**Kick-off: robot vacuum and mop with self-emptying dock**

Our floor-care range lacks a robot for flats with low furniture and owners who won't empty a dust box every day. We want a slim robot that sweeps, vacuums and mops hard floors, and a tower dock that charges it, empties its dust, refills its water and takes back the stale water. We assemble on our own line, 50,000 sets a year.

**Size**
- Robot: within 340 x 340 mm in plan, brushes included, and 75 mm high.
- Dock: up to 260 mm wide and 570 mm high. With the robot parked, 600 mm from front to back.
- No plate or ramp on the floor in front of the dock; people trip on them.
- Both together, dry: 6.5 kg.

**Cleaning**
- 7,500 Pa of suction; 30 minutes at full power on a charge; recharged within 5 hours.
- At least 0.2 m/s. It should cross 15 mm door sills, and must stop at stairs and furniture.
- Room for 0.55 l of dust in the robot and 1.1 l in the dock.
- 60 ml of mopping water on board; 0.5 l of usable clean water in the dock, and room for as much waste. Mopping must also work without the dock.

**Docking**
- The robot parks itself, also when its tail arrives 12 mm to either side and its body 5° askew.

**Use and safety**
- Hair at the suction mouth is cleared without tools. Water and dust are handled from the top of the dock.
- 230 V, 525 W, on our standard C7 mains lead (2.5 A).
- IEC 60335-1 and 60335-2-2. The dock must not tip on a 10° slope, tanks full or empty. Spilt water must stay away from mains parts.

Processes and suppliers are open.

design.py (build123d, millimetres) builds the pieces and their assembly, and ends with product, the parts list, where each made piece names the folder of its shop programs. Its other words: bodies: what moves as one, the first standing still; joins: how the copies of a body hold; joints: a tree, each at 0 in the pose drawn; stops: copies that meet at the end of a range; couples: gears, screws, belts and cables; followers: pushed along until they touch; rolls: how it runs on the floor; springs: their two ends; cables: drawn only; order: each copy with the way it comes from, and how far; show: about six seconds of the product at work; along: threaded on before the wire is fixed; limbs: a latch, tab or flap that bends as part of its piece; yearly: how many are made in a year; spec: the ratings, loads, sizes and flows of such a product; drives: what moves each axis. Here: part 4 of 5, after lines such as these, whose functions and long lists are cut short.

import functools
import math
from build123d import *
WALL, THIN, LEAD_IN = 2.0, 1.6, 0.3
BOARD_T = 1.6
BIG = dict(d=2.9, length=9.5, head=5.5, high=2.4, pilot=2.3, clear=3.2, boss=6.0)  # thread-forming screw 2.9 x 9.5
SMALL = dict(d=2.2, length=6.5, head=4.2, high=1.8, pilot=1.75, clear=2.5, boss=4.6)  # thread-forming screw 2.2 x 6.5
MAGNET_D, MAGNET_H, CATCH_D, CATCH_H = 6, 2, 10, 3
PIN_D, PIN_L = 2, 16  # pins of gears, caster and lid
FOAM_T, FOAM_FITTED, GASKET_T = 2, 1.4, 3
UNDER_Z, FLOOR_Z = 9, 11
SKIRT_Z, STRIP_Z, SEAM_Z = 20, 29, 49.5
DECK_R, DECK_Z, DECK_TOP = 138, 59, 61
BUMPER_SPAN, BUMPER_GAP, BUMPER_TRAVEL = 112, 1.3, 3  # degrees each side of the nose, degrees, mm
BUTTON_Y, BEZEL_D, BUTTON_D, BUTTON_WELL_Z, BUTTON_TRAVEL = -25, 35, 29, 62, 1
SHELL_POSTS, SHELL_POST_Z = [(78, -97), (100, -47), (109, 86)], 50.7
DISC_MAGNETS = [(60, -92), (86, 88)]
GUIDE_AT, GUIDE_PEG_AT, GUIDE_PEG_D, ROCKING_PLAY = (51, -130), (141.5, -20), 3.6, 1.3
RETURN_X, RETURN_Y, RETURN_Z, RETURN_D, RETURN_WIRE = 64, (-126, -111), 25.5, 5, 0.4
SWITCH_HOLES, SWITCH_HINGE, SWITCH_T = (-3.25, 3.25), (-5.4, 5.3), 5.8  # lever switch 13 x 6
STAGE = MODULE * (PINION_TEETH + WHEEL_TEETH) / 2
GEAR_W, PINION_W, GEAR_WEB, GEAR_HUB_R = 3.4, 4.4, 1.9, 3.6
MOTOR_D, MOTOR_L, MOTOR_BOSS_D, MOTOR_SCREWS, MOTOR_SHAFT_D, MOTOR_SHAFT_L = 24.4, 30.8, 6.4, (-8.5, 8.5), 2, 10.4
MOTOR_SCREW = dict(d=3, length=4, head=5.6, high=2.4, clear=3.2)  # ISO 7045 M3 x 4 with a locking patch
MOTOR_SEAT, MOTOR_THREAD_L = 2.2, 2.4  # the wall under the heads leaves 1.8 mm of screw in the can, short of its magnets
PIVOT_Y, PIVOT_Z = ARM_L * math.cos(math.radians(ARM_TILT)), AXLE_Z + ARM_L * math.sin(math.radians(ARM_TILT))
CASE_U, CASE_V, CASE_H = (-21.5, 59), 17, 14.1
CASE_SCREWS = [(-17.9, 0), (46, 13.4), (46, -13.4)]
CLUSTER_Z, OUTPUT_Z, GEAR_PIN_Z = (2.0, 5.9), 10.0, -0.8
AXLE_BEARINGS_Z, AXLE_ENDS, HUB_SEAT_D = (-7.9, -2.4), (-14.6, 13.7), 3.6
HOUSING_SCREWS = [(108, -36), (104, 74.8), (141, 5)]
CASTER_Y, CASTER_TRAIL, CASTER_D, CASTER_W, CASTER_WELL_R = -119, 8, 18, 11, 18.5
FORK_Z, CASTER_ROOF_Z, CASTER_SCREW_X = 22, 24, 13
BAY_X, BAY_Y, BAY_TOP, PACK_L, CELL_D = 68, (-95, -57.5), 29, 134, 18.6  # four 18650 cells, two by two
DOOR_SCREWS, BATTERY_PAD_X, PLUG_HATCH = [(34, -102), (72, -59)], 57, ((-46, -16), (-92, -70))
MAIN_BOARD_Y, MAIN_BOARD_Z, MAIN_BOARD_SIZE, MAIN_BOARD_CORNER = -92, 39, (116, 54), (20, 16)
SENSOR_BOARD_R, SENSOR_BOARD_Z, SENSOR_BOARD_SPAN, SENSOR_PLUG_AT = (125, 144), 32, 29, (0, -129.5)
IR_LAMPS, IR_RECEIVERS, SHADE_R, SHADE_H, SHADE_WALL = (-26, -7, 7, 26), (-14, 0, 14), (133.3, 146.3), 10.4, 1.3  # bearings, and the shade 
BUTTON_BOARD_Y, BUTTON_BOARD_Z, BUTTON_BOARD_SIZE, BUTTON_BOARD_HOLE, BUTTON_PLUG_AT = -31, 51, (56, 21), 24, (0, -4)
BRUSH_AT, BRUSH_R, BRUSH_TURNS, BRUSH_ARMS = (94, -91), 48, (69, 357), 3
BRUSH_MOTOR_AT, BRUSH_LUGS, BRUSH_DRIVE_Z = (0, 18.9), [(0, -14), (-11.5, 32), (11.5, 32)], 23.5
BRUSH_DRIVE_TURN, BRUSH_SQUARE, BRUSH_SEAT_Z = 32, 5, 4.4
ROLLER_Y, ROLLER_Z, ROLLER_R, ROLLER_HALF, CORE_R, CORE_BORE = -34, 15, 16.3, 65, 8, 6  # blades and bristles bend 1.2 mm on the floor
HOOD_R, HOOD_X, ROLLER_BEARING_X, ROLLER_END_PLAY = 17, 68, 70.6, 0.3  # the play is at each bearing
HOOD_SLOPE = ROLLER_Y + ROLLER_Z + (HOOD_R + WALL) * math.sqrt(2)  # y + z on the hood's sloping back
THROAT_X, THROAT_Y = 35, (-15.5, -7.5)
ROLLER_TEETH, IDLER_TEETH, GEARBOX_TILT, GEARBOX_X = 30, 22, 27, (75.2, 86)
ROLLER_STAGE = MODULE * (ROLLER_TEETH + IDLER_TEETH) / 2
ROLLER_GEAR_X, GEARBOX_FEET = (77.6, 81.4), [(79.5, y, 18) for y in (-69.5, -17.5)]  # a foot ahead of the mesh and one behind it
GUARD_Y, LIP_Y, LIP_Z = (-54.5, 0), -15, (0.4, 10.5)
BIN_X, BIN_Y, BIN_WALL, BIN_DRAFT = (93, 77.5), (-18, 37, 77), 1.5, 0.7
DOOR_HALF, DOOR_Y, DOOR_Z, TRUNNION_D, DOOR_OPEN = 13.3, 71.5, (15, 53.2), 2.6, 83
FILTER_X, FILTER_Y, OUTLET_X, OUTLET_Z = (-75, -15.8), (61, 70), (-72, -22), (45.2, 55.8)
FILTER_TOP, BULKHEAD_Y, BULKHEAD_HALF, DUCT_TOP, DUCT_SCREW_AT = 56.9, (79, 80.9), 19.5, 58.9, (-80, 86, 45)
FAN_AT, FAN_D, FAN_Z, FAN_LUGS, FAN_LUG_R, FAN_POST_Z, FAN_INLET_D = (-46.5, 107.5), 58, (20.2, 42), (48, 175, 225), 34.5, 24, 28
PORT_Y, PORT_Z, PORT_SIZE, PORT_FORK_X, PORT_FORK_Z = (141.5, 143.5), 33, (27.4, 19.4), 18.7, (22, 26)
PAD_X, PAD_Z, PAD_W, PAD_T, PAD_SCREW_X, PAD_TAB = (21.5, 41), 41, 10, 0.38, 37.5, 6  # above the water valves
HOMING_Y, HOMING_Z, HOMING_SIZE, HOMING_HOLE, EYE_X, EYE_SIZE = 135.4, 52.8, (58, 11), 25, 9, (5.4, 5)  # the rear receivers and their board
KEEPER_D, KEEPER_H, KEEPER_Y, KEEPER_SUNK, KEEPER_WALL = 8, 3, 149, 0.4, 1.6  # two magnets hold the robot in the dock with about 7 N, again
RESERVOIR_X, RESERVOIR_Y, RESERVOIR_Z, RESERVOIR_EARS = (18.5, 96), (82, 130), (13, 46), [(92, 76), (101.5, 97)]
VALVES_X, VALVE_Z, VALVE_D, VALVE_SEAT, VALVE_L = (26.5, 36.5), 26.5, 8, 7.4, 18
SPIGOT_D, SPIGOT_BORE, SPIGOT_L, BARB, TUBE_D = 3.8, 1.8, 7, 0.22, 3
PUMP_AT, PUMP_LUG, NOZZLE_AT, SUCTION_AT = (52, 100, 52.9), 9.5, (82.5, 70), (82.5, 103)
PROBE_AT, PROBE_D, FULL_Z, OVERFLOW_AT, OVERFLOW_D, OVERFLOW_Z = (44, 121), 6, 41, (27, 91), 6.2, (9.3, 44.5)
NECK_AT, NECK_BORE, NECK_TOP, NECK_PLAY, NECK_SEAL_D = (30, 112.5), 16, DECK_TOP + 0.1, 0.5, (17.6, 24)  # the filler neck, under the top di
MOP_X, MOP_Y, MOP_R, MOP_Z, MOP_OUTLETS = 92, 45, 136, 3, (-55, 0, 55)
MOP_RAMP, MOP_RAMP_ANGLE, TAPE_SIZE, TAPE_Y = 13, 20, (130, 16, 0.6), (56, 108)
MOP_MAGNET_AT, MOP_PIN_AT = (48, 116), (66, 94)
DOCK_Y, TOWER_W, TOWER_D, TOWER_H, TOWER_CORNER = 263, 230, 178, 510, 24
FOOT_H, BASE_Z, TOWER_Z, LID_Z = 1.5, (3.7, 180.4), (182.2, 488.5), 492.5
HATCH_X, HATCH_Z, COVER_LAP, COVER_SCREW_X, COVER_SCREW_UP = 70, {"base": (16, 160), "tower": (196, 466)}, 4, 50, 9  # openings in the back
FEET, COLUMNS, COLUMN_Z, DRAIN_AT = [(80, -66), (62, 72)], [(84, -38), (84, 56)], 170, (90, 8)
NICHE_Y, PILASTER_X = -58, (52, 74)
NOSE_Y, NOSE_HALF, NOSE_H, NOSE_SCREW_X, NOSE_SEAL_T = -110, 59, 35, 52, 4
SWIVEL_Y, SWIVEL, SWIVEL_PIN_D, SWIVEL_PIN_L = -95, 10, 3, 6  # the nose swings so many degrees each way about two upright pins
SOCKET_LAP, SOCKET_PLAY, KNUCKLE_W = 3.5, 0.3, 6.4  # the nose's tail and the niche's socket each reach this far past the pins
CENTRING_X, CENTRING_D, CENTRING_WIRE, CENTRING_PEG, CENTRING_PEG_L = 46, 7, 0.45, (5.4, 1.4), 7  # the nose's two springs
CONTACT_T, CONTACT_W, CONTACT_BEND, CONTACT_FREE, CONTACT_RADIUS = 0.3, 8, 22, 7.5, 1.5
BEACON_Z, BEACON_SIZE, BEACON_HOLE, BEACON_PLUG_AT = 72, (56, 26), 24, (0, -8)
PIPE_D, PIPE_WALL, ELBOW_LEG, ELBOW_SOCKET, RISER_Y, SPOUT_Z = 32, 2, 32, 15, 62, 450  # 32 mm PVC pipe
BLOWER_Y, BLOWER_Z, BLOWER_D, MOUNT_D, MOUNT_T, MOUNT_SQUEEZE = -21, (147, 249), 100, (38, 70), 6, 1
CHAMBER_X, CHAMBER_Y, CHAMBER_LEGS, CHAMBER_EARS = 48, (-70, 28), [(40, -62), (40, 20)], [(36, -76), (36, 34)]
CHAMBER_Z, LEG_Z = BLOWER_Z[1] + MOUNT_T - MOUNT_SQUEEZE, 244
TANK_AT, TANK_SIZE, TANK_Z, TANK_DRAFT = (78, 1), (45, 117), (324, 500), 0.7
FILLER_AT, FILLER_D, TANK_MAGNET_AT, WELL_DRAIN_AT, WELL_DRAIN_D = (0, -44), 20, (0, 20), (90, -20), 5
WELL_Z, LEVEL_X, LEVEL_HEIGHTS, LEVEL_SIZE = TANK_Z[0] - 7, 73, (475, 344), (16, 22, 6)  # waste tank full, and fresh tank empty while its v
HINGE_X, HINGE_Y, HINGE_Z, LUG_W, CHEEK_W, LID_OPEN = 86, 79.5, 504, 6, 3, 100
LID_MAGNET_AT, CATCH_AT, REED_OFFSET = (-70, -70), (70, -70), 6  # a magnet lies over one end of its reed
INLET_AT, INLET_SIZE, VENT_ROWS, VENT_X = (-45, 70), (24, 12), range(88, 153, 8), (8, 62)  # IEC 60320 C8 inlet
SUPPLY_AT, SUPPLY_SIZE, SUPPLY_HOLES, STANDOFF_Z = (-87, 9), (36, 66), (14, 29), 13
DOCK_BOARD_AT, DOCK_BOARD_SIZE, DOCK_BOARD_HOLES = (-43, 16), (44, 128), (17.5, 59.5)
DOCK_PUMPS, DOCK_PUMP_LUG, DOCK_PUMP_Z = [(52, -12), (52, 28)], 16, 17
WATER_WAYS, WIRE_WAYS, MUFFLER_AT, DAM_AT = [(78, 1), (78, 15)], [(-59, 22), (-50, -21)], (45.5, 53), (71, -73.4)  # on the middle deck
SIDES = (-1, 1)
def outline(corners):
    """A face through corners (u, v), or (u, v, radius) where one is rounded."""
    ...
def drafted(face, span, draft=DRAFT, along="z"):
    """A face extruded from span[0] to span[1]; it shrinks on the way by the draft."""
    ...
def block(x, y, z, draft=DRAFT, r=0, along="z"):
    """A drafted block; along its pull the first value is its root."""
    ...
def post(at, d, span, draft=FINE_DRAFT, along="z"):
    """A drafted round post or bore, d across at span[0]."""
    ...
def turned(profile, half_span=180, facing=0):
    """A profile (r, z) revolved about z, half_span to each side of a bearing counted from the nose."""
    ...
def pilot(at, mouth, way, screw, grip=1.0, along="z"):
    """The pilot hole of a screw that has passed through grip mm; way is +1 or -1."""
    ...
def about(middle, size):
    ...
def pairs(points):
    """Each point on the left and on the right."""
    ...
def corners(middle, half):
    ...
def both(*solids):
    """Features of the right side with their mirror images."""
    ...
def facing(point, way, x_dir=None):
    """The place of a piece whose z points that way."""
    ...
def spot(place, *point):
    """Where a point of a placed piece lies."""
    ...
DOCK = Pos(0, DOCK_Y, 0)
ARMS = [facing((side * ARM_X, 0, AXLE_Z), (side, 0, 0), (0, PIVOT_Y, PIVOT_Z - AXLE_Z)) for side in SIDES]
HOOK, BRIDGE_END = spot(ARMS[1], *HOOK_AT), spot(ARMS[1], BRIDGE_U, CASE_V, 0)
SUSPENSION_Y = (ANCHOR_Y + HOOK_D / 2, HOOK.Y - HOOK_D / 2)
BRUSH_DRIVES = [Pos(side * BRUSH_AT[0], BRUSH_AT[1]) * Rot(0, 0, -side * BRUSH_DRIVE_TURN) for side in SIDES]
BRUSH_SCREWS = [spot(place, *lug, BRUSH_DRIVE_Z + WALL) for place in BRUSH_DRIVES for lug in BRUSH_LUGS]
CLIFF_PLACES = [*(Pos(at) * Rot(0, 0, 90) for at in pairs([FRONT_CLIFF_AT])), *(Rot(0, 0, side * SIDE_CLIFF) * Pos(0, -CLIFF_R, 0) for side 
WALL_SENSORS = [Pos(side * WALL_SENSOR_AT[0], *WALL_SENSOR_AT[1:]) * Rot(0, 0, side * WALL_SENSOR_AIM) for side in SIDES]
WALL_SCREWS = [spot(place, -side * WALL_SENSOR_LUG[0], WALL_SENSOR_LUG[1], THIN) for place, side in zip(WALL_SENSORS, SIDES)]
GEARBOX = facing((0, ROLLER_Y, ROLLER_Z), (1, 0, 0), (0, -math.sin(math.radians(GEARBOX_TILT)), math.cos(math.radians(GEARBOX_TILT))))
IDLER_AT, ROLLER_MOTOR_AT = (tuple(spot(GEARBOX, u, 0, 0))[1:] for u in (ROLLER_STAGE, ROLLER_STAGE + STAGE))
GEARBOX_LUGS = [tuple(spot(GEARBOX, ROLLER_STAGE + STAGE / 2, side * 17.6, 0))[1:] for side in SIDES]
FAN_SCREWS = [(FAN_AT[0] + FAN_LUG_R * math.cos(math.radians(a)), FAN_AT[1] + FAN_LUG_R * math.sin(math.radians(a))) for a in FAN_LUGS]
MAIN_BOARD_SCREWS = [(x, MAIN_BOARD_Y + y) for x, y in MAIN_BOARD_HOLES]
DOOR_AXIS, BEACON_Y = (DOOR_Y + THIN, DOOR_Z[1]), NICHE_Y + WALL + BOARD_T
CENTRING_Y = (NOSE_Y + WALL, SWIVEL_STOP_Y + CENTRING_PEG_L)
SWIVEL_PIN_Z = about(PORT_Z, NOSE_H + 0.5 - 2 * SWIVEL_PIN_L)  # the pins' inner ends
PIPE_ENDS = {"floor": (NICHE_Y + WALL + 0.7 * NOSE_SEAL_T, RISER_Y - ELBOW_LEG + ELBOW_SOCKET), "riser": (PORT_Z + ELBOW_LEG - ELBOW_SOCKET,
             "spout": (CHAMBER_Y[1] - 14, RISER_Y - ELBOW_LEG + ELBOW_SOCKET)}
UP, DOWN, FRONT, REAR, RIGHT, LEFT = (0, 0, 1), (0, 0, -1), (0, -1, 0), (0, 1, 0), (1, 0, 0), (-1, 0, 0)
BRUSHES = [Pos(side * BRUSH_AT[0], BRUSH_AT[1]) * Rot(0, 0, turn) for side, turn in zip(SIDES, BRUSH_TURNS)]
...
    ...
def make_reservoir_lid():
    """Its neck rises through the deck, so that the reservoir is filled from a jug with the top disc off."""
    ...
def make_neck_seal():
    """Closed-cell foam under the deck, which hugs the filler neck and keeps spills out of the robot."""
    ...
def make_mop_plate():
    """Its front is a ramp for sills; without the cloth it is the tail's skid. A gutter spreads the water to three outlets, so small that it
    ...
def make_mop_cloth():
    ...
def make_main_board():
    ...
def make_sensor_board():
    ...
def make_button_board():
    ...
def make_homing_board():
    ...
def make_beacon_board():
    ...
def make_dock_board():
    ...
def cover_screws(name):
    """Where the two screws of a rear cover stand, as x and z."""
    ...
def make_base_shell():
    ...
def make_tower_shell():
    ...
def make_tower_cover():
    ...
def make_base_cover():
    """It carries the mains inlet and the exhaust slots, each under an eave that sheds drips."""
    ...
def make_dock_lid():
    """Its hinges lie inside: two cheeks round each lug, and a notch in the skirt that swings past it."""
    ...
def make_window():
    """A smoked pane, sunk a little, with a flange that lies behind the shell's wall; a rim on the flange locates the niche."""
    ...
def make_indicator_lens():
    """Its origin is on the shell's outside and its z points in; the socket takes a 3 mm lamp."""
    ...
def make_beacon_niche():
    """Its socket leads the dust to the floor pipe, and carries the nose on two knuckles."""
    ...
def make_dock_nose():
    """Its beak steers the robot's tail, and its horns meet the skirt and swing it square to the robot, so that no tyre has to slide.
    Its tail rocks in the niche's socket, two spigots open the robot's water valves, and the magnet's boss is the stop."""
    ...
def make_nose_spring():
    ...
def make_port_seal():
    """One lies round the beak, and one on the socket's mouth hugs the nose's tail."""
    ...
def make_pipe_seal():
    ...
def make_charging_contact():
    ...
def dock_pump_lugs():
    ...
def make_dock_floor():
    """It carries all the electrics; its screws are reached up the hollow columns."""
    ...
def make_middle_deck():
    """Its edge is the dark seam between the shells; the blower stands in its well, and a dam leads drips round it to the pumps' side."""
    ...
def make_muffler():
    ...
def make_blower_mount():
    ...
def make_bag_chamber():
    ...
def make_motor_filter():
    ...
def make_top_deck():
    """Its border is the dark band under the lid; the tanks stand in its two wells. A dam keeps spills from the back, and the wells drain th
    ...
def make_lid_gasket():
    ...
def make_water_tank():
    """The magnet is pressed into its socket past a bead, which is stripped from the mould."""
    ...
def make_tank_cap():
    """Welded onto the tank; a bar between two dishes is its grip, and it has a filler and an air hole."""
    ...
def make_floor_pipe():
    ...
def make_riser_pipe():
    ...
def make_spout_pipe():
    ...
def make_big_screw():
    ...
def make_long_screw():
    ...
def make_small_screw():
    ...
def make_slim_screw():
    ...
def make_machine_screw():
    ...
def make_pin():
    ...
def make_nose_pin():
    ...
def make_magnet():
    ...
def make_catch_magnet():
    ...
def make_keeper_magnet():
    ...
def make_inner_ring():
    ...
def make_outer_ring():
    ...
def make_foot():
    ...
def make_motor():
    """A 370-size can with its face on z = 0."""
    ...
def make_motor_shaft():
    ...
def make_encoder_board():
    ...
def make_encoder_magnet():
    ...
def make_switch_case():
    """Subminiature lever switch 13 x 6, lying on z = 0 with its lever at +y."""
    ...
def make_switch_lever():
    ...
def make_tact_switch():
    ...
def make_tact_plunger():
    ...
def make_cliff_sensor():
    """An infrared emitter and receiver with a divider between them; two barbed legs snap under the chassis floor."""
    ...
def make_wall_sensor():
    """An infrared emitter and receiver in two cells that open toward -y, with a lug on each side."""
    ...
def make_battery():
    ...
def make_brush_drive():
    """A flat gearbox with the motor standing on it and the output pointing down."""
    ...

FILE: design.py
def make_brush_shaft():
    with BuildPart() as shaft:
        add([post((0, 0), 7.2, (8.4, BRUSH_DRIVE_Z + 4), 0), post((0, 0), 12, (BRUSH_DRIVE_Z + 3.1, BRUSH_DRIVE_Z + 7.1), 0), block(about(0, BRUSH_SQUARE), about(0, BRUSH_SQUARE), (5.8, 8.4), 0)])
        add(pilot((0, 0), 5.8, 1, SMALL, 5.8 - BRUSH_SEAT_Z), mode=Mode.SUBTRACT)
    return shaft.part


def impeller(d, eye, span, blades):
    """A back plate with swept blades on top of it."""
    low, high = span
    with BuildPart() as wheel:
        add(post((0, 0), d, (low, low + 1.5), 0))
        with BuildSketch(Plane.XY.offset(low + 1.5)):
            with PolarLocations(0, blades):
                add(outline([(eye / 2, 0), (d * 0.4, d * 0.27), (d * 0.39, d * 0.29), (eye / 2 - 0.6, 1)]))
        extrude(amount=high - low - 1.5)
    return wheel.part


def make_fan():
    """A brushless blower that draws from above and blows toward the exhaust slots."""
    (low, high), r = FAN_Z, FAN_D / 2
    lugs = [(x - FAN_AT[0], y - FAN_AT[1]) for x, y in FAN_SCREWS]
    with BuildPart() as fan:
        add([post((0, 0), FAN_D, FAN_Z, 0), post((0, 0), 30, (low, low - 6), 0), block((-26, 0), (2, 21), (low + 8, high), 0)])
        with BuildSketch(Plane.XY.offset(FAN_POST_Z + 1.2)):
            for lug in lugs:
                SlotArc(Edge.make_line(lug, (0, 0)), 8.4)
        extrude(amount=WALL)
        add([post((0, 0), 2 * r - 3, (low + 1.5, high - 1.5), 0), post((0, 0), FAN_INLET_D, (high - 2, high), 0), block((-27, 0), (3.5, 19.5), (low + 9.5, high - 1.5), 0),
             block((-32, -26), (3.5, 19.5), (low + 9.5, high - 1.5), 0), post((0, 0), 3.1, (low - 4, low + 2), 0),
             *[post(lug, 5.4, (FAN_POST_Z, FAN_POST_Z + 5), 0) for lug in lugs]], mode=Mode.SUBTRACT)
    return fan.part


def make_fan_impeller():
    low, high = FAN_Z
    with BuildPart() as rotor:
        add([impeller(48, 24, (high - 11, high - 2.2), 9), post((0, 0), 26, (low + 1.7, high - 11), 0), post((0, 0), 3, (low - 3.9, low + 2), 0)])
    return rotor.part


def make_grommet():
    with BuildPart() as grommet:
        add(turned([(1.5, 0), (3.7, 0), (3.7, 1.2), (2.7, 1.2), (2.7, 3.2), (3.7, 3.2), (3.7, 4.4), (1.5, 4.4)]))
    return grommet.part


def make_pleated_filter():
    wide, high, deep = FILTER_X[1] - FILTER_X[0] - 0.2, FILTER_TOP - FLOOR_Z - BIN_WALL, FILTER_Y[1] - FILTER_Y[0]
    folds = [(-wide / 2 + 1 + k * (wide - 2) / 26, 1 if k % 2 else deep - 1.8) for k in range(27)]
    with BuildPart() as pleats:
        add(block(about(0, wide), (0, deep), (0, high), 0) - block(about(0, wide - 4), (0, deep), (2, high - 2), 0))
        add(drafted(outline(folds + [(x, y + 0.9) for x, y in reversed(folds)]), (1, high - 1), 0))
    return pleats.part


def make_water_valve():
    """A barbed water valve that a spigot opens; its flange lies on z = 0, and its lips aren't drawn."""
    barbs = [corner for z in (-6.7, -15.4) for corner in ((VALVE_D / 2, z), (VALVE_D / 2 + 0.3, z), (VALVE_D / 2, z - 1))]
    with BuildPart() as valve:
        add(turned([(SPIGOT_D / 2 + 0.5, 1), (VALVE_D / 2 + 0.8, 1), (VALVE_D / 2 + 0.8, 0), (VALVE_D / 2, 0), *barbs, (VALVE_D / 2, 1.5 - VALVE_L), (VALVE_D / 2 - 0.6, 1 - VALVE_L),
                    (1, 1 - VALVE_L), (1, -8), (SPIGOT_D / 2 + 0.1, -8), (SPIGOT_D / 2 + 0.1, 0.5)]))
    return valve.part


def make_hose_elbow():
    """Its flange lies on z = 0, with a nipple downward and one toward -x."""
    rise = PUMP_AT[2] - RESERVOIR_Z[1] - THIN
    with BuildPart() as elbow:
        add([turned([(0, -7), (1.1, -7), (1.1, -3), (1.8, -3), (2, -THIN), (2, 0), (3, 0), (3, 1), (1.8, 1), (1.8, rise + 1.8), (0, rise + 1.8)]), post((0, rise), 2.2, (0, -6), 0, "x")])
        add([post((0, 0), 1.2, (-7, rise + 0.7), 0), post((0, rise), 1.1, (0, -6), 0, "x")], mode=Mode.SUBTRACT)
    return elbow.part


def make_level_probe():
    """Two stainless pins in a plug whose flange lies on z = 0."""
    with BuildPart() as probe:
        add([post((0, 0), PROBE_D + 3, (0, 1.5), 0), post((0, 0), PROBE_D, (0, -THIN - 1), 0), *[post((x, 0), 1.2, (0, FULL_Z - RESERVOIR_Z[1] - THIN), 0) for x in (-1.7, 1.7)]])
    return probe.part


def make_level_sensor():
    with BuildPart() as sensor:
        add(block(about(0, LEVEL_SIZE[0]), about(0, LEVEL_SIZE[1]), (0, LEVEL_SIZE[2]), 0, r=2))
    return sensor.part


def make_hook_tape():
    with BuildPart() as tape:
        add(block(about(0, TAPE_SIZE[0]), about(0, TAPE_SIZE[1]), (0, -TAPE_SIZE[2]), 0))
    return tape.part


def make_tank_plug():
    """Its flange lies on z = 0."""
    r = FILLER_D / 2
    with BuildPart() as bung:
        add([turned([(0, 0), (r - 1.6, 0), (r - 1.6, -4), (r - 0.2, -4), (r + 0.6, -THIN - 0.1), (r + 0.25, -THIN - 0.1), (r + 0.25, 0), (r + 2, 0), (r + 2, 1.5), (0, 1.5)]),
             block(about(0, 14), about(0, 2), (1.5, 4.8), 0, r=0.8)])
    return bung.part


def make_filler_plug():
    """Its flange lies on z = 0, with a pull tab toward -y; a bead seals in the neck."""
    r = NECK_BORE / 2
    with BuildPart() as bung:
        add([turned([(0, 0), (r - 1.6, 0), (r - 1.6, -6), (r - 0.5, -6), (r + 0.35, -4), (r + 0.35, -3), (r - 0.1, -2), (r - 0.1, 0), (r + 2, 0), (r + 2, 1.5), (0, 1.5)]),
             block(about(0, 9), (-r - 11, -r), (0.6, 1.5), 0, r=2)])
    return bung.part


def pump(d, length, lug, nipple, screw):
    """A peristaltic pump along x, which is shut while it stands, with two nipples at +x; its lugs lie on z = 0."""
    with BuildPart() as body:
        add([post((0, 0), d, (-length / 2, 4), 0, "x"), block((-4, length / 2), about(0, d + 1.6), about(0, d), 0, r=d / 4, along="x"),
             block(about(0, 7), about(0, 2 * lug + 6), (0, THIN), 0, r=2), *[post((side * (d / 4 + 0.5), 0), nipple, (length / 2, length / 2 + 5), 0, "x") for side in SIDES]])
        add([post((0, side * lug), screw["clear"], (0, THIN), 0) for side in SIDES], mode=Mode.SUBTRACT)
    return body.part


def make_mop_pump():
    return pump(10, 30, PUMP_LUG, 2.2, SMALL)


def make_dock_pump():
    return pump(22, 52, DOCK_PUMP_LUG, SPIGOT_D, BIG)


def make_blower():
    """A mains vacuum motor: fan case on top, open motor frame below."""
    (low, high), r, neck = BLOWER_Z, BLOWER_D / 2, MOUNT_D[0] / 2
    with BuildPart() as blower:
        add(turned([(4.1, low - 4), (neck, low - 4), (neck, low), (31, low, 3), (31, high - 42), (r, high - 34, 2), (r, high, 5), (neck, high), (neck, high + 3), (neck - 2, high + 3),
                    (neck - 2, high - 1.5), (r - 1.5, high - 1.5, 3.5), (r - 1.5, high - 30), (29, high - 39), (29, low + 50), (18.5, low + 50), (18.5, low + 12), (4.1, low + 12)]))
        add([Rot(0, 0, angle) * block((24, 36), about(0, 20), (low + 51, high - 43), 0) for angle in range(45, 360, 90)], mode=Mode.SUBTRACT)
    return blower.part


def make_blower_rotor():
    low, high = BLOWER_Z
    with BuildPart() as rotor:
        add([impeller(88, 34, (high - 13, high - 2.5), 9), post((0, 0), 8, (low - 2, high - 12), 0), post((0, 0), 36, (low + 12.2, low + 49), 0)])
    return rotor.part


def make_elbow():
    """A push-fit elbow for 32 mm pipe, with sockets toward +z and +x; their ring seals are drawn as a tight bore."""
    def bent(d, reach):
        return Solid.make_sphere(d / 2).fuse(post((0, 0), d, (0, reach), 0), post((0, 0), d, (0, reach), 0, "x"))

    with BuildPart() as elbow:
        add(bent(PIPE_D + 4.6, ELBOW_LEG))
        add([bent(PIPE_D - 2 * PIPE_WALL, ELBOW_LEG), *[post((0, 0), PIPE_D - 0.06, (ELBOW_LEG - ELBOW_SOCKET, ELBOW_LEG), 0, along) for along in "zx"]], mode=Mode.SUBTRACT)
    return elbow.part


def make_dust_bag():
    """A fleece bag whose card collar is pushed onto the spout."""
    back, z = CHAMBER_Y[1] - 7, (CHAMBER_Z + 14, SPOUT_Z + 30)
    with BuildPart() as bag:
        add(block(about(0, 82), (CHAMBER_Y[0] + 14, back), z, 0, r=14, along="y"))
        add(block(about(0, 80.8), (CHAMBER_Y[0] + 14.6, back - 0.6), (z[0] + 0.6, z[1] - 0.6), 0, r=13.4, along="y"), mode=Mode.SUBTRACT)
        add(block(about(0, 60), (back, back + 2.5), about(SPOUT_Z, 58), 0, r=5, along="y"))
        add(post((0, SPOUT_Z), PIPE_D - 0.8, (back - 2, back + 3), 0, "y"), mode=Mode.SUBTRACT)
    return bag.part


def make_power_supply():
    with BuildPart() as supply:
        add([block(*(about(0, size) for size in SUPPLY_SIZE), (0, BOARD_T), 0, r=1), block((-10, 10), (-9, 11), (BOARD_T, 21), 0, r=2),
             post((-6, 19), 12, (BOARD_T, 22), 0), *[post((x, -17), 8, (BOARD_T, 15), 0) for x in (-6, 6)], block((12, 16), (-8, 18), (BOARD_T, 20), 0),
             *[block(about(0, 9), about(y, 5), (BOARD_T, 9), 0) for y in (-29, 29)]])
        add([post(at, BIG["clear"], (0, BOARD_T), 0) for at in corners((0, 0), SUPPLY_HOLES)], mode=Mode.SUBTRACT)
    return supply.part


def make_mains_inlet():
    """Snaps into the wall; its flange lies on z = 0."""
    wide, high = INLET_SIZE
    with BuildPart() as inlet:
        add([block(about(0, wide + 4), about(0, high + 4), (0, 1.5), 0, r=3), block(about(0, wide), about(0, high), (0, -17), 0, r=2),
             *[block(about(x, 0.6), about(0, 3), (-17, -22), 0) for x in (-4.3, 4.3)],
             *both(drafted(outline([(wide / 2, -WALL - 0.15), (wide / 2 + 0.6, -WALL - 0.15), (wide / 2, -WALL - 4)]), (-3, 3), 0, "y"))])
        add([post((x, 0), 9.2, (1.5, -15), 0) for x in (-4.3, 4.3)], mode=Mode.SUBTRACT)
        add([post((x, 0), 2.36, (-15, -1), 0) for x in (-4.3, 4.3)])
    return inlet.part


def make_lamp():
    with BuildPart() as lamp:
        add([turned([(0, 0), (1.9, 0), (1.9, 1), (1.5, 1), (1.5, 5.16, 1.4), (0, 5.16)]), block(about(0, 3), about(0, 0.5), (0, -4), 0)])
    return lamp.part


def make_reed_sensor():
    with BuildPart() as reed:
        add(block(about(0, 18), about(0, 5), (0, -4), 0, r=1))
    return reed.part


# ---- Assembly; of a pair, copy 1 is the left one

if __name__ == "__main__":
    big, small, machine, magnet, pin = make_big_screw(), make_small_screw(), make_machine_screw(), make_magnet(), make_pin()
    motor, motor_shaft, pinion, inner_ring, outer_ring = make_motor(), make_motor_shaft(), make_motor_pinion(), make_inner_ring(), make_outer_ring()
    switch, lever, valve, cluster_gear, tuft = make_switch_case(), make_switch_lever(), make_water_valve(), make_cluster_gear(), make_brush_tuft()
    gear_cover, output_gear, axle, hub, tyre = make_gear_cover(), make_output_gear(), make_wheel_axle(), make_wheel_hub(), make_tyre()
    button_place, caster, filter_x = Pos(0, BUTTON_Y, BUTTON_WELL_Z), Pos(0, CASTER_Y), sum(FILTER_X) / 2
    tact, throat_y, bin_floor = Pos(0, BUTTON_Y, BUTTON_BOARD_Z + BOARD_T), sum(THROAT_Y) / 2, FLOOR_Z + BIN_WALL
    assembly = Compound(children=[
        Location() * make_chassis(),  # Chassis-1
        Location() * make_upper_shell(),  # Upper shell-1
        *[facing((*at, SHELL_POST_Z - WALL), DOWN) * big for at in pairs(SHELL_POSTS)],  # Shell screw
        *[Pos(*at, DECK_TOP - MAGNET_H) * magnet for at in pairs(DISC_MAGNETS)],  # Shell magnet
        Location() * make_top_disc(),  # Top disc-1
        *[Pos(*at, DECK_TOP + 0.1) * magnet for at in pairs(DISC_MAGNETS)],  # Disc magnet
        button_place * make_bezel(),  # Bezel-1
        button_place * make_button(),  # Button-1
        Pos(0, BUTTON_BOARD_Y, BUTTON_BOARD_Z) * make_button_board(),  # Button board-1
        *[facing((*at, BUTTON_BOARD_Z), DOWN) * small for at in pairs([(BUTTON_BOARD_HOLE, BUTTON_BOARD_Y)])],  # Button board screw
        tact * make_tact_switch(),  # Button switch-1
        tact * make_tact_plunger(),  # Switch plunger-1
        Location() * make_bumper_band(),  # Bumper band-1
        Location() * make_bumper_rim(),  # Bumper rim-1
        Location() * make_left_pane(),  # Left pane-1
        Location() * make_middle_pane(),  # Middle pane-1
        Location() * make_right_pane(),  # Right pane-1
        *[facing(at, REAR) * make_bumper_spring() for at in pairs([(RETURN_X, RETURN_Y[0], RETURN_Z)])],  # Bumper spring
        *[place * switch for place in BUMP_SWITCHES],  # Bump switch
        *[place * lever for place in BUMP_SWITCHES],  # Bump lever
        ARMS[0] * make_left_gear_case(),  # Left gear case-1
        ARMS[1] * make_right_gear_case(),  # Right gear case-1
        *[arm * gear_cover for arm in ARMS],  # Gear cover
        *[arm * Pos(*at, CASE_H + WALL) * small for arm in ARMS for at in CASE_SCREWS],  # Gear cover screw
        *[place * motor for place in WHEEL_MOTORS],  # Wheel motor
        *[place * motor_shaft for place in WHEEL_MOTORS],  # Wheel motor shaft
        *[place * Pos(0, v, MOTOR_SEAT) * machine for place in WHEEL_MOTORS for v in MOTOR_SCREWS],  # Wheel motor screw
        *[place * make_encoder_board() for place in WHEEL_MOTORS],  # Encoder board
        *[place * make_encoder_magnet() for place in WHEEL_MOTORS],  # Encoder magnet
        *[place * pinion for place in [*(place * Pos(0, 0, CLUSTER_Z[0] - 0.2) for place in WHEEL_MOTORS), ROLLER_MOTOR * Pos(0, 0, MOTOR_SHAFT_L - PINION_W + 0.4)]],  # Motor pinion
        *[arm * Pos(k * STAGE, 0, GEAR_PIN_Z) * pin for arm in ARMS for k in (2, 1)],  # Gear pin
        *[arm * Pos(k * STAGE, 0, z) * cluster_gear for arm in ARMS for k, z in zip((2, 1), CLUSTER_Z)],  # Cluster gear
        *[arm * Pos(0, 0, OUTPUT_Z) * output_gear for arm in ARMS],  # Output gear
        *[arm * axle for arm in ARMS],  # Wheel axle
        *[arm * Pos(0, 0, z) * inner_ring for arm in ARMS for z in AXLE_BEARINGS_Z],  # Axle bearing inner ring
        *[arm * Pos(0, 0, z) * outer_ring for arm in ARMS for z in AXLE_BEARINGS_Z],  # Axle bearing outer ring
        *[arm * Pos(0, 0, AXLE_ENDS[0]) * hub for arm in ARMS],  # Wheel hub
        *[arm * Pos(0, 0, AXLE_ENDS[0]) * tyre for arm in ARMS],  # Tyre
        Location() * make_left_wheel_housing(),  # Left wheel housing-1
        Location() * make_right_wheel_housing(),  # Right wheel housing-1
        *[Pos(*at, PIVOT_Z + WALL) * big for at in pairs(HOUSING_SCREWS)],  # Housing screw
        *[facing(at, REAR) * make_suspension_spring() for at in pairs([(HOOK.X, SUSPENSION_Y[0], HOOK.Z)])],  # Suspension spring
        *[place * switch for place in DROP_SWITCHES],  # Drop switch
        *[place * lever for place in DROP_SWITCHES],  # Drop lever
        caster * make_caster_fork(),  # Caster fork-1
        *[Pos(*at, CASTER_ROOF_Z + WALL) * big for at in pairs([(CASTER_SCREW_X, CASTER_Y)])],  # Caster screw
        caster * facing((0, CASTER_TRAIL, CASTER_D / 2), RIGHT) * make_caster_wheel(),  # Caster wheel-1
        caster * facing((-PIN_L / 2, CASTER_TRAIL, CASTER_D / 2), RIGHT) * pin,  # Caster pin-1
        *[place * make_brush_drive() for place in BRUSH_DRIVES],  # Brush drive
        *[Pos(at) * small for at in BRUSH_SCREWS],  # Brush drive screw
        *[place * make_brush_shaft() for place in BRUSHES],  # Brush shaft
        *[place * make_brush_hub() for place in BRUSHES],  # Brush hub
        *[place * Rot(0, 0, k * 360 / BRUSH_ARMS) * tuft for place in BRUSHES for k in range(BRUSH_ARMS)],  # Brush tuft
        *[place * facing((0, 0, BRUSH_SEAT_Z), DOWN) * small for place in BRUSHES],  # Brush screw
        ROLLER * make_roller_core(),  # Roller core-1
        *[ROLLER * Rot(0, 0, turn) * make_roller_blade() for turn in (0, 180)],  # Roller blade
        *[ROLLER * Rot(0, 0, turn) * make_bristle_row() for turn in (90, 270)],  # Bristle row
        ROLLER_ENDS[0] * make_left_roller_cap(),  # Idle cap-1
        ROLLER_ENDS[1] * make_roller_cap(),  # Drive cap-1
        *[place * Pos(0, 0, ROLLER_BEARING_X) * inner_ring for place in ROLLER_ENDS],  # Roller bearing inner ring
        *[place * Pos(0, 0, ROLLER_BEARING_X) * outer_ring for place in ROLLER_ENDS],  # Roller bearing outer ring
        ROLLER * make_roller_gear(),  # Roller gear-1
        GEARBOX * Pos(ROLLER_STAGE, 0, GEARBOX_X[1] - 0.75) * Rot(180, 0, 0) * make_idler_gear(),  # Idler gear-1
        GEARBOX * Pos(ROLLER_STAGE, 0, GEARBOX_X[0] - 3.6) * pin,  # Idler pin-1
        Location() * make_roller_gearbox(),  # Roller gearbox-1
        Location() * make_gearbox_cover(),  # Gearbox cover-1
        *[facing((GEARBOX_X[1] + THIN, *at), RIGHT) * small for at in GEARBOX_LUGS],  # Gearbox cover screw
        *[Pos(at) * Pos(0, 0, 2.6) * big for at in GEARBOX_FEET],  # Gearbox screw
        ROLLER_MOTOR * motor,  # Roller motor-1
        ROLLER_MOTOR * motor_shaft,  # Roller motor shaft-1
        *[ROLLER_MOTOR * Pos(0, v, MOTOR_SEAT) * machine for v in MOTOR_SCREWS],  # Roller motor screw
        Location() * make_roller_guard(),  # Roller guard-1
        facing((0, LIP_Y, sum(LIP_Z) / 2), FRONT, RIGHT) * make_floor_lip(),  # Floor lip-1
        *[place * Pos(0, 0, FLOOR_Z) * make_cliff_sensor() for place in CLIFF_PLACES],  # Cliff sensor
        *[place * make_wall_sensor() for place in WALL_SENSORS],  # Wall sensor
        *[Pos(at) * small for at in WALL_SCREWS],  # Wall sensor screw
        Pos(0, sum(BAY_Y) / 2, UNDER_Z) * make_battery(),  # Battery-1
        *[Pos(side * BATTERY_PAD_X, sum(BAY_Y) / 2, BAY_TOP - FOAM_T) * make_battery_pad() for side in SIDES],  # Battery pad
        Location() * make_battery_door(),  # Battery door-1
        *[facing((*at, UNDER_Z - THIN), DOWN) * small for at in pairs(DOOR_SCREWS)],  # Battery door screw
        Pos(0, MAIN_BOARD_Y, MAIN_BOARD_Z) * make_main_board(),  # Main board-1
        *[Pos(*at, MAIN_BOARD_Z + BOARD_T) * big for at in MAIN_BOARD_SCREWS],  # Main board screw
        Pos(0, 0, SENSOR_BOARD_Z) * make_sensor_board(),  # Sensor board-1
        Pos(0, 0, SENSOR_BOARD_Z + BOARD_T) * make_sensor_shade(),  # Sensor shade-1
        *[Pos(*at, SENSOR_BOARD_Z + BOARD_T + SHADE_WALL) * make_slim_screw() for at in pairs([GUIDE_AT])],  # Sensor board screw
        Location() * make_dust_box(),  # Dust box-1
        Location() * make_box_lid(),  # Box lid-1
        Location() * make_inlet_flap(),  # Inlet flap-1
        Pos(0, *DOOR_AXIS) * make_box_door(),  # Box door-1

        DOOR_SPRING * make_door_spring(),  # Door spring-1
        facing((filter_x, FILTER_Y[0], (bin_floor + FILTER_TOP) / 2), FRONT, RIGHT) * make_prefilter(),  # Prefilter-1
        Pos(filter_x, FILTER_Y[0], bin_floor) * make_pleated_filter(),  # Pleated filter-1
        Pos(filter_x + 0.4, sum(FILTER_Y) / 2 - 0.4, DECK_Z - GASKET_T) * make_filter_seal(),  # Filter seal-1
        facing((0, throat_y, HOOD_SLOPE - throat_y), (0, 1, 1), RIGHT) * make_throat_seal(),  # Throat seal-1
        Location() * make_air_duct(),  # Air duct-1
        Pos(DUCT_SCREW_AT) * Pos(0, 0, WALL) * big,  # Duct screw-1
        facing((0, BULKHEAD_Y[0], 0), FRONT, RIGHT) * make_duct_seal(),  # Duct seal-1
        Pos(FAN_AT) * make_fan(),  # Fan-1
        Pos(FAN_AT) * make_fan_impeller(),  # Fan impeller-1
        Pos(*FAN_AT, FAN_Z[1]) * make_fan_seal(),  # Fan seal-1
        *[Pos(*at, FAN_POST_Z) * make_grommet() for at in FAN_SCREWS],  # Fan grommet
        *[Pos(*at, FAN_POST_Z + 4.4) * make_long_screw() for at in FAN_SCREWS],  # Fan screw
        Location() * make_port_plate(),  # Port plate-1
        *[facing((side * PAD_X[0], PORT_Y[1], PAD_Z), REAR, (side, 0, 0)) * make_charging_pad() for side in SIDES],  # Charging pad
        *[facing(at, REAR) * small for at in pairs([(PAD_SCREW_X, PORT_Y[1] + PAD_T, PAD_Z)])],  # Pad screw
        facing((0, HOMING_Y, HOMING_Z), REAR, LEFT) * make_homing_board(),  # Homing board-1
        *[facing(at, FRONT) * small for at in pairs([(HOMING_HOLE, HOMING_Y, HOMING_Z)])],  # Homing board screw
        *[facing((0, KEEPER_Y + side * KEEPER_SUNK, HOMING_Z), (0, side, 0)) * make_keeper_magnet() for side in SIDES],  # Docking magnet
        Location() * make_reservoir(),  # Reservoir-1
        Location() * make_reservoir_lid(),  # Reservoir lid-1
        Pos(*NECK_AT, DECK_Z - FOAM_T) * make_neck_seal(),  # Neck seal-1
        Pos(*NECK_AT, NECK_TOP) * make_filler_plug(),  # Filler plug-1
        *[Pos(*at, RESERVOIR_Z[1] + THIN) * big for at in RESERVOIR_EARS],  # Reservoir screw
        *[facing((x, PORT_Y[1], VALVE_Z), REAR) * valve for x in VALVES_X],  # Port valve
        Pos(*SUCTION_AT, RESERVOIR_Z[1] + THIN) * make_hose_elbow(),  # Hose elbow-1
        Pos(*PROBE_AT, RESERVOIR_Z[1] + THIN) * make_level_probe(),  # Level probe-1
        Pos(PUMP_AT) * make_mop_pump(),  # Mop pump-1
        *[Pos(PUMP_AT) * Pos(0, side * PUMP_LUG, THIN) * small for side in SIDES],  # Mop pump screw
        Location() * make_mop_plate(),  # Mop plate-1
        Location() * make_mop_cloth(),  # Mop cloth-1
        *[Pos(0, y, MOP_Z) * make_hook_tape() for y in TAPE_Y],  # Hook tape
        *[Pos(*at, UNDER_Z) * magnet for at in pairs([MOP_MAGNET_AT])],  # Chassis magnet
        *[Pos(*at, UNDER_Z - 0.05 - MAGNET_H) * magnet for at in pairs([MOP_MAGNET_AT])],  # Mop magnet
        DOCK * make_dock_floor(),  # Dock floor-1
        *[DOCK * Pos(*at, FOOT_H) * make_foot() for at in pairs(FEET)],  # Foot
        DOCK * Pos(*SUPPLY_AT, STANDOFF_Z) * make_power_supply(),  # Power supply-1
        *[DOCK * Pos(*at, STANDOFF_Z + BOARD_T) * big for at in corners(SUPPLY_AT, SUPPLY_HOLES)],  # Supply screw
        DOCK * Pos(*DOCK_BOARD_AT, STANDOFF_Z) * make_dock_board(),  # Dock board-1
        *[DOCK * Pos(*at, STANDOFF_Z + BOARD_T) * big for at in corners(DOCK_BOARD_AT, DOCK_BOARD_HOLES)],  # Dock board screw
        *[DOCK * Pos(*at, DOCK_PUMP_Z) * make_dock_pump() for at in DOCK_PUMPS],  # Dock pump
        *[DOCK * Pos(*at, DOCK_PUMP_Z + THIN) * big for at in dock_pump_lugs()],  # Dock pump screw
        DOCK * make_base_shell(),  # Base shell-1
        DOCK * make_window(),  # Window-1
        DOCK * make_beacon_niche(),  # Beacon niche-1
        DOCK * facing((0, BEACON_Y, BEACON_Z), FRONT, RIGHT) * make_beacon_board(),  # Beacon board-1
        *[DOCK * facing(at, REAR) * small for at in pairs([(BEACON_HOLE, BEACON_Y, BEACON_Z)])],  # Beacon board screw
        DOCK * make_dock_nose(),  # Dock nose-1
        *[DOCK * facing((0, SWIVEL_Y, z), way) * make_nose_pin() for z, way in zip(SWIVEL_PIN_Z, (DOWN, UP))],  # Nose pin
        *[DOCK * facing(at, REAR) * make_nose_spring() for at in pairs([(CENTRING_X, CENTRING_Y[0], PORT_Z)])],  # Nose spring
        *[DOCK * facing((0, y, 0), FRONT, RIGHT) * make_port_seal() for y in (NOSE_Y, SWIVEL_Y - SOCKET_LAP)],  # Port seal
        DOCK * facing((0, NICHE_Y + WALL, PORT_Z), REAR) * make_pipe_seal(),  # Pipe seal-1
        *[DOCK * facing((side * NOSE_SCREW_X, NOSE_Y, PAD_Z), FRONT, (-side, 0, 0)) * make_charging_contact() for side in SIDES],  # Charging contact
        *[DOCK * facing(at, FRONT) * big for at in pairs([(NOSE_SCREW_X, NOSE_Y - CONTACT_T, PAD_Z)])],  # Nose screw
        DOCK * BACK_WALL * make_base_cover(),  # Base cover-1
        DOCK * BACK_WALL * make_tower_cover(),  # Tower cover-1
        *[DOCK * BACK_WALL * Pos(*at, WALL) * big for name in HATCH_Z for at in cover_screws(name)],  # Cover screw
        DOCK * BACK_WALL * Pos(-INLET_AT[0], INLET_AT[1], WALL) * make_mains_inlet(),  # Mains inlet-1
        *[place * make_indicator_lens() for place in LENSES],  # Indicator lens
        *[place * facing((0, 0, 7), DOWN) * make_lamp() for place in LENSES],  # Lamp
        DOCK * make_middle_deck(),  # Middle deck-1
        *[DOCK * facing((*at, COLUMN_Z - WALL), DOWN) * big for at in pairs(COLUMNS)],  # Column screw
        *[DOCK * Pos(*at, TOWER_Z[0]) * make_muffler() for at in pairs([MUFFLER_AT])],  # Muffler
        *[DOCK * Pos(0, BLOWER_Y, z) * make_blower_mount() for z in (BLOWER_Z[0] - MOUNT_T + MOUNT_SQUEEZE, CHAMBER_Z - MOUNT_T)],  # Blower mount
        DOCK * Pos(0, BLOWER_Y) * make_blower(),  # Blower-1
        DOCK * Pos(0, BLOWER_Y) * make_blower_rotor(),  # Blower rotor-1
        DOCK * make_bag_chamber(),  # Bag chamber-1
        *[DOCK * facing((*at, LEG_Z - WALL), DOWN) * big for at in pairs(CHAMBER_LEGS)],  # Chamber screw
        DOCK * Pos(0, 0, CHAMBER_Z + WALL) * make_motor_filter(),  # Motor filter-1
        DOCK * make_dust_bag(),  # Dust bag-1
        DOCK * facing((0, PIPE_ENDS["floor"][0], PORT_Z), REAR) * make_floor_pipe(),  # Floor pipe-1
        DOCK * Pos(0, RISER_Y, PIPE_ENDS["riser"][0]) * make_riser_pipe(),  # Riser pipe-1
        DOCK * facing((0, PIPE_ENDS["spout"][0], SPOUT_Z), REAR) * make_spout_pipe(),  # Spout pipe-1
        *[DOCK * facing((0, RISER_Y, z), way, FRONT) * make_elbow() for z, way in ((PORT_Z, UP), (SPOUT_Z, DOWN))],  # Elbow
        DOCK * make_tower_shell(),  # Tower shell-1
        DOCK * make_top_deck(),  # Top deck-1
        *[DOCK * Pos(*at, TOWER_Z[1] + WALL) * big for at in pairs(CHAMBER_EARS)],  # Top deck screw
        DOCK * Pos(0, 0, TOWER_Z[1] + 4.2) * make_lid_gasket(),  # Lid gasket-1
        DOCK * Pos(LID_REED_AT) * make_reed_sensor(),  # Lid sensor-1
        DOCK * Pos(TANK_REED_AT) * make_reed_sensor(),  # Tank sensor-1
        *[DOCK * place * make_level_sensor() for place in LEVEL_SENSORS],  # Level sensor
        TANKS[0] * Pos(*TANK_MAGNET_AT, TANK_Z[0] - MAGNET_H) * magnet,  # Tank magnet-1
        *[place * make_water_tank() for place in TANKS],  # Water tank
        *[place * make_tank_cap() for place in TANKS],  # Tank cap
        *[place * Pos(*FILLER_AT, TANK_Z[1] + THIN) * make_tank_plug() for place in TANKS],  # Tank plug
        *[place * facing((0, 0, TANK_Z[0] - 5), DOWN) * valve for place in TANKS],  # Tank valve
        DOCK * make_dock_lid(),  # Dock lid-1
        *[DOCK * facing((side * HINGE_X - PIN_L / 2, HINGE_Y, HINGE_Z), RIGHT) * pin for side in SIDES],  # Hinge pin
        DOCK * Pos(*LID_MAGNET_AT, LID_Z + 0.5) * magnet,  # Lid magnet-1
        *[DOCK * Pos(*CATCH_AT, z) * make_catch_magnet() for z in (LID_Z + 0.4 - CATCH_H, LID_Z + 0.5)],  # Catch magnet
    ])


# ---- Product: materials, bodies, joints, wiring and order of assembly

WHITE, BLACK, GREY, SMOKED = "#f2f2f4 plastic", "#1c1c1e plastic", "#55575b plastic", "#232528 plastic"
MADE = {  # material and finish: pieces
    ("ABS", WHITE): ["Upper shell", "Top disc", "Bumper band", "Bumper rim", "Dock lid"],
    ("ABS V0", WHITE): ["Base shell", "Tower shell", "Base cover", "Tower cover"],
    ("PC-ABS V0", BLACK): ["Chassis", "Battery door"],
    ("ABS", BLACK): ["Roller guard", "Port plate", "Sensor shade", "Dock nose", "Top deck", "Air duct", "Mop plate", "Roller core"],
    ("ABS V0", BLACK): ["Dock floor", "Middle deck", "Beacon niche"],
    ("ABS V0", GREY): ["Bag chamber"],
    ("ABS", GREY): ["Left wheel housing", "Right wheel housing", "Roller gearbox", "Gearbox cover", "Reservoir", "Reservoir lid", "Box lid", "Box door"],
    ("ABS", "chrome"): ["Bezel"],
    ("ABS", "clear"): ["Dust box"],
    ("PC", "#3a3b3f plastic"): ["Button"],
    ("PC", "#050506 plastic"): ["Middle pane"],
    ("PC", SMOKED): ["Left pane", "Right pane"],
    ("PC", "#101113 clear plastic"): ["Window"],
    ("PC", "#b9d6ea plastic"): ["Indicator lens"],
    ("PP", "clear"): ["Water tank"],
    ("PP", GREY): ["Tank cap"],
    ("acetal (POM)", "white plastic"): ["Motor pinion", "Cluster gear", "Output gear", "Idler gear", "Roller gear", "Caster wheel"],
    ("acetal (POM)", BLACK): ["Left gear case", "Right gear case", "Gear cover", "Idle cap", "Drive cap"],
    ("PA6", BLACK): ["Caster fork", "Brush hub", "Wheel hub"],
    ("TPE", "black rubber"): ["Tyre", "Roller blade"],
    ("rubber EPDM", "black rubber"): ["Floor lip", "Blower mount", "Inlet flap"],
    ("foam", "dark grey foam"): ["Battery pad", "Prefilter", "Throat seal", "Duct seal", "Fan seal", "Port seal", "Muffler", "Motor filter", "Lid gasket", "Filter seal", "Pipe seal", "Neck seal"],
    ("fabric", "light grey fabric"): ["Mop cloth"],  # washable microfibre pile on a loop back, with a sealed edge
    ("PVC", "grey plastic"): ["Floor pipe", "Riser pipe", "Spout pipe"],
    ("cold-heading steel C10C", "zinc steel"): ["Wheel axle"],
    ("spring steel", "steel"): ["Bumper spring", "Suspension spring", "Nose spring"],
    ("stainless spring steel 301", "stainless steel"): ["Door spring"],
    ("brass C260", "nickel"): ["Charging pad"],
    ("phosphor bronze", "nickel"): ["Charging contact"],
    ("FR4", "green plastic"): ["Main board", "Button board", "Dock board"],
    ("FR4", BLACK): ["Sensor board", "Homing board", "Beacon board"]}
STANDARD = {
    "TAPPING 2.9x9.5": ["Shell screw", "Caster screw", "Housing screw", "Gearbox screw", "Main board screw", "Duct screw", "Reservoir screw", "Supply screw", "Dock board screw",
                        "Dock pump screw", "Nose screw", "Column screw", "Chamber screw", "Top deck screw", "Cover screw"],
    "TAPPING 2.2x6.5": ["Button board screw", "Gear cover screw", "Brush drive screw", "Gearbox cover screw", "Wall sensor screw", "Battery door screw", "Homing board screw",
                        "Pad screw", "Mop pump screw", "Beacon board screw", "Brush screw"],
    "TAPPING 2.9x13": ["Fan screw"], "TAPPING 2.2x9.5": ["Sensor board screw"], "MAGNET 8x3": ["Docking magnet"], "ISO7045 M3x4": ["Wheel motor screw", "Roller motor screw"],
    "ISO2338 2x16": ["Gear pin", "Idler pin"], "MAGNET 10x3": ["Catch magnet"], "FOOT 12x1.5": ["Foot"], "LED 3": ["Lamp"],
    "BEARING 684": ["Axle bearing inner ring", "Axle bearing outer ring", "Roller bearing inner ring", "Roller bearing outer ring"],
    "MAGNET 6x2": ["Shell magnet", "Disc magnet", "Chassis magnet", "Mop magnet", "Lid magnet", "Tank magnet"]}
UNITS = {  # as sold: its pieces with their material, finish and grams
    "DC motor 370, 14.4 V 5 W, 5000 rpm, knurled shaft end": [("Wheel motor", "steel", "zinc steel", 51), ("Wheel motor shaft", "steel", "steel", 1.1)],
    "DC motor 370, 14.4 V 8 W, 5700 rpm, knurled shaft end": [("Roller motor", "steel", "zinc steel", 51), ("Roller motor shaft", "steel", "steel", 1.1)],
    "Hall encoder board for a 370 motor, two channels, 3.3 V": [("Encoder board", "FR4", "green plastic", 2)],
    "plastic-bonded encoder magnet 13 x 2, 22 poles": [("Encoder magnet", "PA6", BLACK, 1.1)],
    "stainless axle pin 2 x 16, knurled at one end": [("Caster pin", "stainless steel", "stainless steel", 0.4)],
    "centre-grooved pin ISO 8742, 2 x 16": [("Hinge pin", "stainless steel", "stainless steel", 0.4)],
    "half-length grooved pin DIN 1472, 3 x 6": [("Nose pin", "stainless steel", "stainless steel", 0.3)],
    "side brush gear motor 14.4 V 2 W, 150 rpm": [("Brush drive", "PA6", GREY, 38), ("Brush shaft", "acetal (POM)", "white plastic", 2)],
    "brushless suction fan motor 14.4 V 40 W, 45000 rpm, 8500 Pa, with driver": [("Fan", "PA6", BLACK, 62), ("Fan impeller", "PA6", GREY, 24)],
    "vacuum motor 230 V 500 W with thermal cut-out": [("Blower", "steel", "zinc steel", 520), ("Blower rotor", "steel", "aluminium", 260)],
    "lever microswitch 12.8 x 5.8, 3 A, 0.8 N, solder tags": [("Bump switch", "PA6", BLACK, 0.6), ("Bump lever", "stainless steel", "stainless steel", 0.1),
                                                              ("Drop switch", "PA6", BLACK, 0.6), ("Drop lever", "stainless steel", "stainless steel", 0.1)],
    "surface-mount push switch 6 x 6 x 5, 1.6 N, 50 mA, closes at 0.6 of 1.3 mm travel": [("Button switch", "PA6", BLACK, 0.2), ("Switch plunger", "PA6", BLACK, 0.05)],
    "snap-in infrared reflex cliff sensor, 3.3 V": [("Cliff sensor", "PC", BLACK, 2)],
    "infrared reflex wall sensor, 3.3 V, 10 to 120 mm": [("Wall sensor", "PC", BLACK, 1.5)],
    "lithium-ion pack 4S 18650, 14.4 V 2600 mAh, with protection board and thermistor": [("Battery", "lithium cell", "blue plastic", 195)],
    "peristaltic water pump 14.4 V 0.7 W, 20 ml/min": [("Mop pump", "PA6", "white plastic", 9)],
    "peristaltic water pump 19 V 2 W, 0.1 l/min": [("Dock pump", "PA6", "white plastic", 55)],
    "open-frame power supply 230 V to 19 V, 24 W, class II": [("Power supply", "FR4", "green plastic", 55)],
    "IEC 60320 C8 mains inlet, snap-in, 2.5 A 250 V": [("Mains inlet", "PA6", BLACK, 5)],
    "reed sensor, normally open, 0.5 A": [("Lid sensor", "ABS", BLACK, 1), ("Tank sensor", "ABS", BLACK, 1)],
    "capacitive liquid level sensor 5 V, senses through 10 mm of plastic": [("Level sensor", "ABS", BLACK, 3)],
    "self-closing silicone water valve 8 mm, barbed, with a lip seal for a 3.8 mm spigot": [("Port valve", "silicone", "grey rubber", 1), ("Tank valve", "silicone", "grey rubber", 1)],
    "barbed push-in elbow for 3 mm silicone tube": [("Hose elbow", "PP", "white plastic", 0.2)],
    "two-pin water level probe for a 6 mm hole": [("Level probe", "ABS", "white plastic", 0.4)],
    "self-adhesive hook tape 16 mm, 130 long": [("Hook tape", "nylon", BLACK, 0.6)],
    "silicone plug with pull tab for a 20 mm hole": [("Tank plug", "silicone", "grey rubber", 1.5)],
    "flat silicone plug with side tab for a 16 mm neck": [("Filler plug", "silicone", "grey rubber", 1.1)],
    "bound nylon bristle tuft, 40 mm": [("Brush tuft", "nylon", BLACK, 0.5)],
    "nylon strip brush on a dovetail back, 130 mm": [("Bristle row", "nylon", GREY, 2.5)],
    "pleated HEPA filter 59 x 44 x 9": [("Pleated filter", "paper", "white paper", 7)],
    "fleece dust bag 1.5 l with card collar": [("Dust bag", "fabric", "white fabric", 22)],
    "rubber anti-vibration grommet with a steel sleeve, 3 mm bore": [("Fan grommet", "rubber", "black rubber", 0.2)],
    "PVC push-fit elbow 32 mm, 90 degrees, with ring seals": [("Elbow", "PVC", "grey plastic", 22)]}

pieces = {name: {"folder": name.lower().replace(" ", "_"), "material": material, "finish": finish} for (material, finish), names in MADE.items() for name in names}
pieces |= {name: {"bought": sold} for sold, names in STANDARD.items() for name in names}
pieces |= {name: {"bought": sold, "material": material, "finish": finish, "grams": grams} for sold, parts in UNITS.items() for name, material, finish, grams in parts}
for name in ("Wheel motor", "Roller motor"):
    pieces[name]["threads"] = [{"male": False, "d": MOTOR_SCREW["d"], "pitch": 0.5, "from": [0, v, 0], "to": [0, v, -MOTOR_THREAD_L]} for v in MOTOR_SCREWS]
pieces["Charging contact"]["flexible"] = pieces["Door spring"]["flexible"] = True


def copies(name, *numbers):
    """The names of some copies; one number alone counts from 1."""
    return [f"{name}-{n}" for n in (numbers if len(numbers) > 1 else range(1, numbers[0] + 1))]


def each(names, other, how):
    return [[name, other, how] for name in names]


def hinge(name, on, at, axis, **more):
    """A joint that moves the body of the same name."""
    return {"name": name, "type": "hinge", "on": on, "moves": name, "at": list(at), "axis": list(axis), **more}


def slide(name, on, at, axis, travel, **more):
    return hinge(name, on, at, axis, range=[0, travel], **more) | {"type": "slide"}


def mesh(follower, driver, ratio, *between):
    return {"follows": follower, "drive": driver, "ratio": ratio, "between": list(between)}


def put(names, way=None, travel=40, **more):
    return {"put": [names] if isinstance(names, str) else names, **({"from": list(way), "travel": travel} if way else {}), **more}


def group(name, *steps):
    return {"group": name, "steps": list(steps)}


def lever_joint(name, place):
    return hinge(name, "robot", spot(place, *SWITCH_HINGE, SWITCH_T / 2), DOWN, range=[0, 10.5])


bodies = {
    "robot": ["Chassis-1"],
    "bumper": ["Bumper band-1", "Bumper rim-1", "Left pane-1", "Middle pane-1", "Right pane-1"],
    "top disc": ["Top disc-1", "Bezel-1", *copies("Disc magnet", 4)], "button": ["Button-1"], "plunger": ["Switch plunger-1"],
    "caster wheel": ["Caster wheel-1"],
    "roller": ["Roller core-1", *copies("Roller blade", 2), *copies("Bristle row", 2), "Idle cap-1", "Drive cap-1", "Roller gear-1", *copies("Roller bearing inner ring", 2)],
    "idler": ["Idler gear-1"], "roller rotor": ["Roller motor shaft-1", "Motor pinion-3"], "fan": ["Fan impeller-1"],
    "dust box": ["Dust box-1", "Box lid-1", "Filter seal-1", "Prefilter-1", "Pleated filter-1", "Door spring-1", "Inlet flap-1"], "box door": ["Box door-1"],
    "mop cloth": ["Mop cloth-1"],
    "dock": ["Dock floor-1", *copies("Foot", 4), "Power supply-1", *copies("Supply screw", 4), "Dock board-1", *copies("Dock board screw", 4), *copies("Dock pump", 2),
             *copies("Dock pump screw", 4), "Base shell-1", "Window-1", "Beacon niche-1", "Beacon board-1", *copies("Beacon board screw", 2), "Port seal-2",
             *copies("Nose pin", 2), *copies("Nose spring", 2), "Mains inlet-1", *copies("Indicator lens", 2), *copies("Lamp", 2), "Middle deck-1",
             *copies("Column screw", 4), *copies("Muffler", 2), *copies("Blower mount", 2), "Blower-1", "Bag chamber-1", *copies("Chamber screw", 4), "Motor filter-1",
             "Dust bag-1", "Floor pipe-1", "Riser pipe-1", "Spout pipe-1", *copies("Elbow", 2), "Tower shell-1", "Top deck-1", *copies("Top deck screw", 4), "Lid gasket-1",
             "Lid sensor-1", *copies("Hinge pin", 2), "Pipe seal-1", "Catch magnet-1", "Base cover-1", "Tower cover-1", *copies("Cover screw", 4),
             "Tank sensor-1", *copies("Level sensor", 2)],
    "nose": ["Dock nose-1", "Port seal-1", "Docking magnet-2", *copies("Charging contact", 2), *copies("Nose screw", 2)],
    "blower": ["Blower rotor-1"], "lid": ["Dock lid-1", "Lid magnet-1", "Catch magnet-2"]}
joints = [
    slide("bumper", "robot", (0, GUIDE_AT[1], SKIRT_Z), REAR, BUMPER_TRAVEL),  # it also rocks half a degree, so that the switch on the struck side closes first
    slide("top disc", "robot", (0, 0, DECK_TOP), UP, 80, loose=True),  # four pairs of magnets hold it on
    slide("button", "top disc", (0, BUTTON_Y, BUTTON_WELL_Z), DOWN, BUTTON_TRAVEL),
    slide("plunger", "robot", (0, BUTTON_Y, BUTTON_BOARD_Z), DOWN, BUTTON_TRAVEL),
    hinge("caster wheel", "robot", (0, CASTER_Y + CASTER_TRAIL, CASTER_D / 2), RIGHT),
    hinge("roller", "robot", (0, ROLLER_Y, ROLLER_Z), RIGHT), hinge("idler", "robot", (GEARBOX_X[0], *IDLER_AT), RIGHT),
    hinge("roller rotor", "robot", (GEARBOX_X[0], *ROLLER_MOTOR_AT), RIGHT), hinge("fan", "robot", (*FAN_AT, FAN_Z[0]), UP),
    slide("dust box", "robot", (0, BIN_Y[1], FLOOR_Z), UP, 60, comes_out=True, holds_by="hand", after={"top disc": 80}),
    hinge("box door", "dust box", (0, *DOOR_AXIS), RIGHT, range=[0, DOOR_OPEN]),
    slide("mop cloth", "robot", (0, sum(TAPE_Y) / 2, MOP_Z), DOWN, 20, loose=True),  # it clings to the hook tape and peels off for washing
    slide("dock", "robot", (0, DOCK_Y, 0), REAR, 300, comes_out=True),  # the dock stands still, and the robot drives off its magnet
    hinge("nose", "dock", spot(DOCK, 0, SWIVEL_Y, PORT_Z), UP, range=[-SWIVEL, SWIVEL], after={"dock": 60}),  # with the robot on its beak the two swing as one
    hinge("blower", "dock", spot(DOCK, 0, BLOWER_Y, BLOWER_Z[0]), UP),
    hinge("lid", "dock", spot(DOCK, 0, HINGE_Y, HINGE_Z), (-1, 0, 0), range=[0, LID_OPEN], holds_by="hand")]  # magnets hold it shut, and open it leans past centre on its stop
joins = [  # what is pressed into or onto plastics is knurled, grooved or barbed, or else shut in by a cover, collar or guard
    *each(copies("Shell magnet", 4), "Upper shell-1", "glue"), *each([*copies("Disc magnet", 4), "Bezel-1"], "Top disc-1", "glue"), ["Button switch-1", "Button board-1", "solder"],
    ["Bumper rim-1", "Bumper band-1", "weld"], *each(["Left pane-1", "Middle pane-1", "Right pane-1"], "Bumper band-1", "glue"),
    *each(copies("Cliff sensor", 4), "Chassis-1", "snap"), *each([*copies("Bump switch", 2), *copies("Battery pad", 2), "Throat seal-1", *copies("Chassis magnet", 2)], "Chassis-1", "glue"),
    ["Caster pin-1", "Caster fork-1", "press"],
    *each(["Idle cap-1", "Drive cap-1"], "Roller core-1", "press"), ["Roller bearing inner ring-1", "Idle cap-1", "press"],
    *each(["Roller bearing inner ring-2", "Roller gear-1"], "Drive cap-1", "press"), ["Idler pin-1", "Roller gearbox-1", "press"], ["Motor pinion-3", "Roller motor shaft-1", "press"],
    ["Floor lip-1", "Roller guard-1", "glue"], ["Roller guard-1", "Chassis-1", "snap"],

    ["Box lid-1", "Dust box-1", "snap"], ["Filter seal-1", "Box lid-1", "glue"], ["Inlet flap-1", "Dust box-1", "glue"], ["Docking magnet-1", "Port plate-1", "glue"],
    *each(["Duct seal-1", "Port plate-1"], "Air duct-1", "glue"), ["Fan seal-1", "Fan-1", "glue"],
    ["Reservoir lid-1", "Reservoir-1", "weld"], *each(copies("Port valve", 2), "Reservoir-1", "press"), ["Hose elbow-1", "Reservoir lid-1", "press"], ["Level probe-1", "Reservoir lid-1", "glue"],
    ["Filler plug-1", "Reservoir lid-1", "press"], ["Neck seal-1", "Upper shell-1", "glue"],
